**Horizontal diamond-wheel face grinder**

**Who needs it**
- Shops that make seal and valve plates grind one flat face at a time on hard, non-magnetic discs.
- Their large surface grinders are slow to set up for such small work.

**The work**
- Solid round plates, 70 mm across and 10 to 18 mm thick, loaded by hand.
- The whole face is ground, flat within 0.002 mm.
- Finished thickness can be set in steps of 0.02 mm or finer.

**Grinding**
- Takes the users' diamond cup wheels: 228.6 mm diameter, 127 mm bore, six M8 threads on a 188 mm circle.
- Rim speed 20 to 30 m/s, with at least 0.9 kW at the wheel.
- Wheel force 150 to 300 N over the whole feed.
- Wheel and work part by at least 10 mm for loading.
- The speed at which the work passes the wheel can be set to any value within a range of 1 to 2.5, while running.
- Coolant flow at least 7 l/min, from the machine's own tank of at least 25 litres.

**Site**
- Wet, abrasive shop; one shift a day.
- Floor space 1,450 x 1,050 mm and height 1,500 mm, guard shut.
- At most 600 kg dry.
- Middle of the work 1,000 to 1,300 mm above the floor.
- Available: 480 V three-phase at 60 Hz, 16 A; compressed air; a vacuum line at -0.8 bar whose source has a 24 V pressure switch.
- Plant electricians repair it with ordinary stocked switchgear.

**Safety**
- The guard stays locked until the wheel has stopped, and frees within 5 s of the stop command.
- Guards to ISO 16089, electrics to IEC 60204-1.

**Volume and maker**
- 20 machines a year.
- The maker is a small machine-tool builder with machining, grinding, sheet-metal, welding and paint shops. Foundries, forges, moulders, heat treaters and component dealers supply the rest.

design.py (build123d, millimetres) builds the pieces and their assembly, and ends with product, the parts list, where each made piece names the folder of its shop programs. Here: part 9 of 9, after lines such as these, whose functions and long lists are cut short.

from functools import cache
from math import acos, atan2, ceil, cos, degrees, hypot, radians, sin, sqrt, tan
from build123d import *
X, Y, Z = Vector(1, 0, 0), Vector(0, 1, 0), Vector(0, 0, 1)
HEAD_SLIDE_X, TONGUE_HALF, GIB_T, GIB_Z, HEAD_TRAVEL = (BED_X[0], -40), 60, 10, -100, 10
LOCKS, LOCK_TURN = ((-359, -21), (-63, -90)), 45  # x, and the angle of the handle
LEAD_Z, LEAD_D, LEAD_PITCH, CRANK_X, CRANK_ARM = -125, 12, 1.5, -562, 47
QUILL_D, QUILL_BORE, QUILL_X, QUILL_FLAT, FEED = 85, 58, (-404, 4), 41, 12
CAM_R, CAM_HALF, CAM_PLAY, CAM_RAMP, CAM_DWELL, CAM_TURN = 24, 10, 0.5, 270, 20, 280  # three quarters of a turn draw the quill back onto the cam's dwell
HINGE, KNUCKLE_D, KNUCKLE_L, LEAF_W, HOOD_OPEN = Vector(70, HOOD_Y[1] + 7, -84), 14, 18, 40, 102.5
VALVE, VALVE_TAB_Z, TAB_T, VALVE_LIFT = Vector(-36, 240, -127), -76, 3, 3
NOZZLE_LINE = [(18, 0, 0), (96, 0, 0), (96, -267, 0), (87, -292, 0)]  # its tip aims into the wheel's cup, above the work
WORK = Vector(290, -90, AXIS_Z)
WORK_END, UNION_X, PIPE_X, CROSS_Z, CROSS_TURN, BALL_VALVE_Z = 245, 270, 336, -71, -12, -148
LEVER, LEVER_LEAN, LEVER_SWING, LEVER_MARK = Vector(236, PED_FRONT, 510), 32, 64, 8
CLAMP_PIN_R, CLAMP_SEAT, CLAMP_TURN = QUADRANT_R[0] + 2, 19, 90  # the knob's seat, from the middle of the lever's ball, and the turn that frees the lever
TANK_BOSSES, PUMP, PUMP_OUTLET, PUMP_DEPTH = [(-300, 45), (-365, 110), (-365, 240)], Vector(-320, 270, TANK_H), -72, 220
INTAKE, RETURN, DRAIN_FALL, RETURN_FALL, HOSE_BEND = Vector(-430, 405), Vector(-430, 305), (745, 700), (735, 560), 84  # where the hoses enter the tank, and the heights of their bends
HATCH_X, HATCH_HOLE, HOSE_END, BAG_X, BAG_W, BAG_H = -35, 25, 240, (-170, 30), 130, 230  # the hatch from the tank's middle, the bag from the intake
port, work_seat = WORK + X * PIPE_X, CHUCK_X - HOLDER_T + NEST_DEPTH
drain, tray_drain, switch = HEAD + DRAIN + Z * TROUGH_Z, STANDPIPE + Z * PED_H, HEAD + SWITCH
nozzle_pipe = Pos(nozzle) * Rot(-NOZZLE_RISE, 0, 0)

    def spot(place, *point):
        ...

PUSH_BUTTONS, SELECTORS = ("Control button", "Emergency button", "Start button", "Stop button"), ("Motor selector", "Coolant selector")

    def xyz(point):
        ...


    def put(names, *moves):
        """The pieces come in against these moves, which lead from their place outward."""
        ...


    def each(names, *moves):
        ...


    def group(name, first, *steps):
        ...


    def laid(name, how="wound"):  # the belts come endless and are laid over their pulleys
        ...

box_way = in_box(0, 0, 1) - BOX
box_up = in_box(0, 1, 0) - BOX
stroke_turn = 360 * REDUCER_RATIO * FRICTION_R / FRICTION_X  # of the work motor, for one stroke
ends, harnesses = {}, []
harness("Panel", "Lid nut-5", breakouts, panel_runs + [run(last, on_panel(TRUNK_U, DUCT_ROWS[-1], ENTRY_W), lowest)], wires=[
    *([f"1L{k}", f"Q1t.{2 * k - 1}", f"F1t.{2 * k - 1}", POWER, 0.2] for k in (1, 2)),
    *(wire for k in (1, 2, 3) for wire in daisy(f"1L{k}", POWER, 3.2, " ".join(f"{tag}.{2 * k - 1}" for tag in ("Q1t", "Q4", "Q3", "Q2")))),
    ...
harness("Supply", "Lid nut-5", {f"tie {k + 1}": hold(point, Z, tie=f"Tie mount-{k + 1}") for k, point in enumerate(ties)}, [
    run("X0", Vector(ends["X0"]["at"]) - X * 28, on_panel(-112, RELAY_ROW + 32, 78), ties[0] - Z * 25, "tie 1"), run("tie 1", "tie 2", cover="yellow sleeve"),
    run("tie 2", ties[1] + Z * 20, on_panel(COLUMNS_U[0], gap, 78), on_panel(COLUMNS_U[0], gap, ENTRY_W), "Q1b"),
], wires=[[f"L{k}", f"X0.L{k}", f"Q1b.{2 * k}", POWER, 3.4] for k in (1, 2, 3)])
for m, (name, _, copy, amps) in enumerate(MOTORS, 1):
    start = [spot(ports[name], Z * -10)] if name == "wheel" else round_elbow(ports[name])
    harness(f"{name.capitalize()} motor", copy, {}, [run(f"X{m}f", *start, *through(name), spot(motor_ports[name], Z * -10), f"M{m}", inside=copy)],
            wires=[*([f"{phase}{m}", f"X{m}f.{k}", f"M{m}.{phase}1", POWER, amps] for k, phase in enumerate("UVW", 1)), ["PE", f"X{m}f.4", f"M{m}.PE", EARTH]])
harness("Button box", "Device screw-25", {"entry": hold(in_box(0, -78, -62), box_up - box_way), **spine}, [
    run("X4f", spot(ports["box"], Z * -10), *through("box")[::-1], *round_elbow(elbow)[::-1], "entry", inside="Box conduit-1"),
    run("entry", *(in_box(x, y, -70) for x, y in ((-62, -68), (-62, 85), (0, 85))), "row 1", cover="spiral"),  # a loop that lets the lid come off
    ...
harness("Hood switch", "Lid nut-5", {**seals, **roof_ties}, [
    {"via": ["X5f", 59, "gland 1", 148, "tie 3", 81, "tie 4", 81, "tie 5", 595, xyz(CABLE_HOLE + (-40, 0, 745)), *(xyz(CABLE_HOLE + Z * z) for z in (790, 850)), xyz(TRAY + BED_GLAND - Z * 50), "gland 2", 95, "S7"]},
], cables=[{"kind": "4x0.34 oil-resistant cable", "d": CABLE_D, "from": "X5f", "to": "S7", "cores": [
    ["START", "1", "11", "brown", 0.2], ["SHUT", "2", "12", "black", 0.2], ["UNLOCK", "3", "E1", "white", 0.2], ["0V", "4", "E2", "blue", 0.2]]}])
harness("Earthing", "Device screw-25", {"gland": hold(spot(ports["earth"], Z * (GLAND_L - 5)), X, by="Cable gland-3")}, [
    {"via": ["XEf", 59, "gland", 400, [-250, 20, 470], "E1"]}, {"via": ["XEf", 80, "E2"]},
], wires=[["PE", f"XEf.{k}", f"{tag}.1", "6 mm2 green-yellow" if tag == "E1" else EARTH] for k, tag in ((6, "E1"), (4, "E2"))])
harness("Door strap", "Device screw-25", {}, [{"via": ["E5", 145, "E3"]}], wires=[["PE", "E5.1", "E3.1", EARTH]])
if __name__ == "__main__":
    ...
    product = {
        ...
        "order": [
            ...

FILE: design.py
            put("@tank", Y * 400), put("Mounting bolt-7", -Y * 25, Z * 100, -Y * 40, X * 120, Y * 600), put("Mounting bolt-8", -Y * 60, X * 200, Y * 600), put("Mounting bolt-9", -Y * 60, -Z * 100, X * 200, Y * 600),
            group("tool box", "Tool box", put("Tank boss-4..5", -Y * 20)), put("@tool box", Y * 400), put("Mounting bolt-10..11", -Y * 30, Z * 80, -X * 40, Y * 420), put("Tool box lid", Z * 30, Y * 360),
            group("pump", "Tank lid", put("Pump", Z * 240), *each("Toothed washer-5..8, Flange screw-9..12", -Z * 250), *each("Toothed washer-9..10, Plain nut-12..13, Conduit gland-3", Z * 200),
                  *each("Toothed washer-11..12, Plain nut-14..15", Z * 15, X * 100)),
            *each("@pump, Tank hatch", Z * 240, Y * 360),
            put("Drain clip", -Z * 30, Y * 300), put("Hose clip-1", -X * 30, Y * 300), put("Hose clip-2", Z * 30, Y * 300), laid("Drain hose, Return hose, Coolant hose", "threaded"),
            put("Button box", -X * 240), put("Casing bolt-28..29", -X * 20, box_way * 240), put("Conduit elbow", box_up * -20, -Y * 200), laid("Box conduit, Wheel conduit, Motor conduit, Pump conduit", "threaded"),
            *each("Earth washer, Device screw-25", box_way * 240), put("Plain nut-6", Y * 120, -X * 15, -Z * 40, Y * 60), put("Plain nut-7", X * 20, Y * 100), put("Plain nut-9", -X * 20, Y * 100), *each("Trunk duct cover, Row duct cover", Y * 80),
            *(put(names, *moves) for k, moves in enumerate(((Z * 13, X * 60, Y * 500), (X * 120, Y * 600), (X * 30, Y * 200))) for names in (f"Terminal lid-{k + 1}", f"Box screw-{4 * k + 1}..{4 * k + 4}")),
            put("Isolator plate, Isolator knob", X * 400), put("Drive screen", -Z * 125, X * 2, Y * 400), put("Casing bolt-15..17", Y * 400),
            group("lid", "Enclosure lid, Enclosure latch", put("Enclosure gasket", -X * 12, -Y * 20), put("Earth stud-3", Y * 30), *each("Toothed washer-3, Plain nut-4, Plain nut-8", -Y * 30)),
            put("@lid", Y * 400), put("Cross pin-6..7", Z * 22, Y * 400),
            group("buttons", "Button lid", *(put(f"{name} body", box_way * -80) for name in PUSH_BUTTONS + SELECTORS), put("Legend plate, Stop legend plate", box_way * 60),
                  put("Lamp guard, Button ring", box_way * 60), *(put(f"{name} cap", box_way * 80) for name in PUSH_BUTTONS + SELECTORS)),
            *each("@buttons, Box screw-13..20", box_way * 240),
            group("door", "Door", put("Door knuckle", -Y * 20), put("Latch bush", Y * 20), put("Latch spindle", -Y * 40), put("Latch knob", -Y * 20)),
            put("@door", -Y * 200), put("Door pin", Z * 210, -Y * 200), *each("Latch spring washer, Latch tongue, Plain nut-1", Y * 800), put("Inspection plug", -Y * 200),
        ],
        "show": [
            {"move": {"isolator": 90}, "seconds": 0.2},
            {"move": {"hood": HOOD_OPEN, "hand feed": CAM_TURN, "chain": 7, "left lock": LOCK_TURN, "right lock": LOCK_TURN}, "seconds": 1},
            {"move": {"head crank": -360 * HEAD_TRAVEL / LEAD_PITCH}, "seconds": 0.5},
            {"move": {"head crank": 360 * 2 / LEAD_PITCH, "motor selector": 45, "start button": -3}, "seconds": 0.7},
            {"move": {"wheel motor": 1440, "work motor": stroke_turn, "left lock": 0, "right lock": 0, "start button": 0}, "seconds": 1.8, "steady": True},
            {"move": {"hood": 0, "lever clamp": CLAMP_TURN, "coolant selector": 90}, "seconds": 0.8},
            {"move": {"wheel motor": 15840, "work motor": 2 * stroke_turn, "hand feed": 0, "chain": 0, "speed lever": -2 * LEVER_LEAN}, "seconds": 2, "steady": True},
            {"move": {"lever clamp": 0}, "seconds": 0.2},
        ],
        "harnesses": harnesses,
        "spec": {
            "size": [1290, 915, 1345],
            "grams": 450000,
            "volts": 480,
            "watts": 1440,
            "mates": [["Wheel plate-1", "wheel arbor 127"], ["Motor plate-1", "IEC 80 base"], ["Union adaptor-1", "G1/4 port"], ["Bearing cheek-1", "UCFL 204 frame"]],
            "work": [
                {"drive": "hand feed", "by": "hand", "out": "quill", "travel": FEED, "newtons": 220},
                {"drive": "head crank", "by": "hand", "out": "wheel head", "travel": 2 * HEAD_TRAVEL, "newtons": 300},
            ],
            "flows": [
                {"of": "water", "bar": 0.3, "in": xyz(PUMP + Z * (4 - PUMP_DEPTH)), "out": xyz(spot(nozzle_pipe, (Vector(NOZZLE_LINE[2]) - NOZZLE_LINE[3]).normalized() * 3 + NOZZLE_LINE[3])),
                 "open": {"coolant valve": 0}, "shut": {"hood": HOOD_OPEN, "coolant valve": VALVE_LIFT}, "bore": 8},
                {"of": "water", "bar": 0, "in": xyz(drain - Z * 3), "out": xyz(INTAKE + Z * (HOSE_END + 8)), "bore": 16},
                {"of": "water", "bar": 0, "in": xyz(tray_drain - Z * 3), "out": xyz(RETURN + Z * (HOSE_END + 8)), "bore": 16},
                {"of": "air", "bar": -0.8, "in": xyz(WORK + X * (work_seat + 3)), "out": xyz(port + Z * (BALL_VALVE_Z - 100)), "bore": 5},
            ],
            "loads": [{"on": "Work holder-1", "newtons": 220, "way": xyz(X)}, {"on": "Wheel plate-1", "newtons": 220, "way": xyz(-X)}],
        },
    }
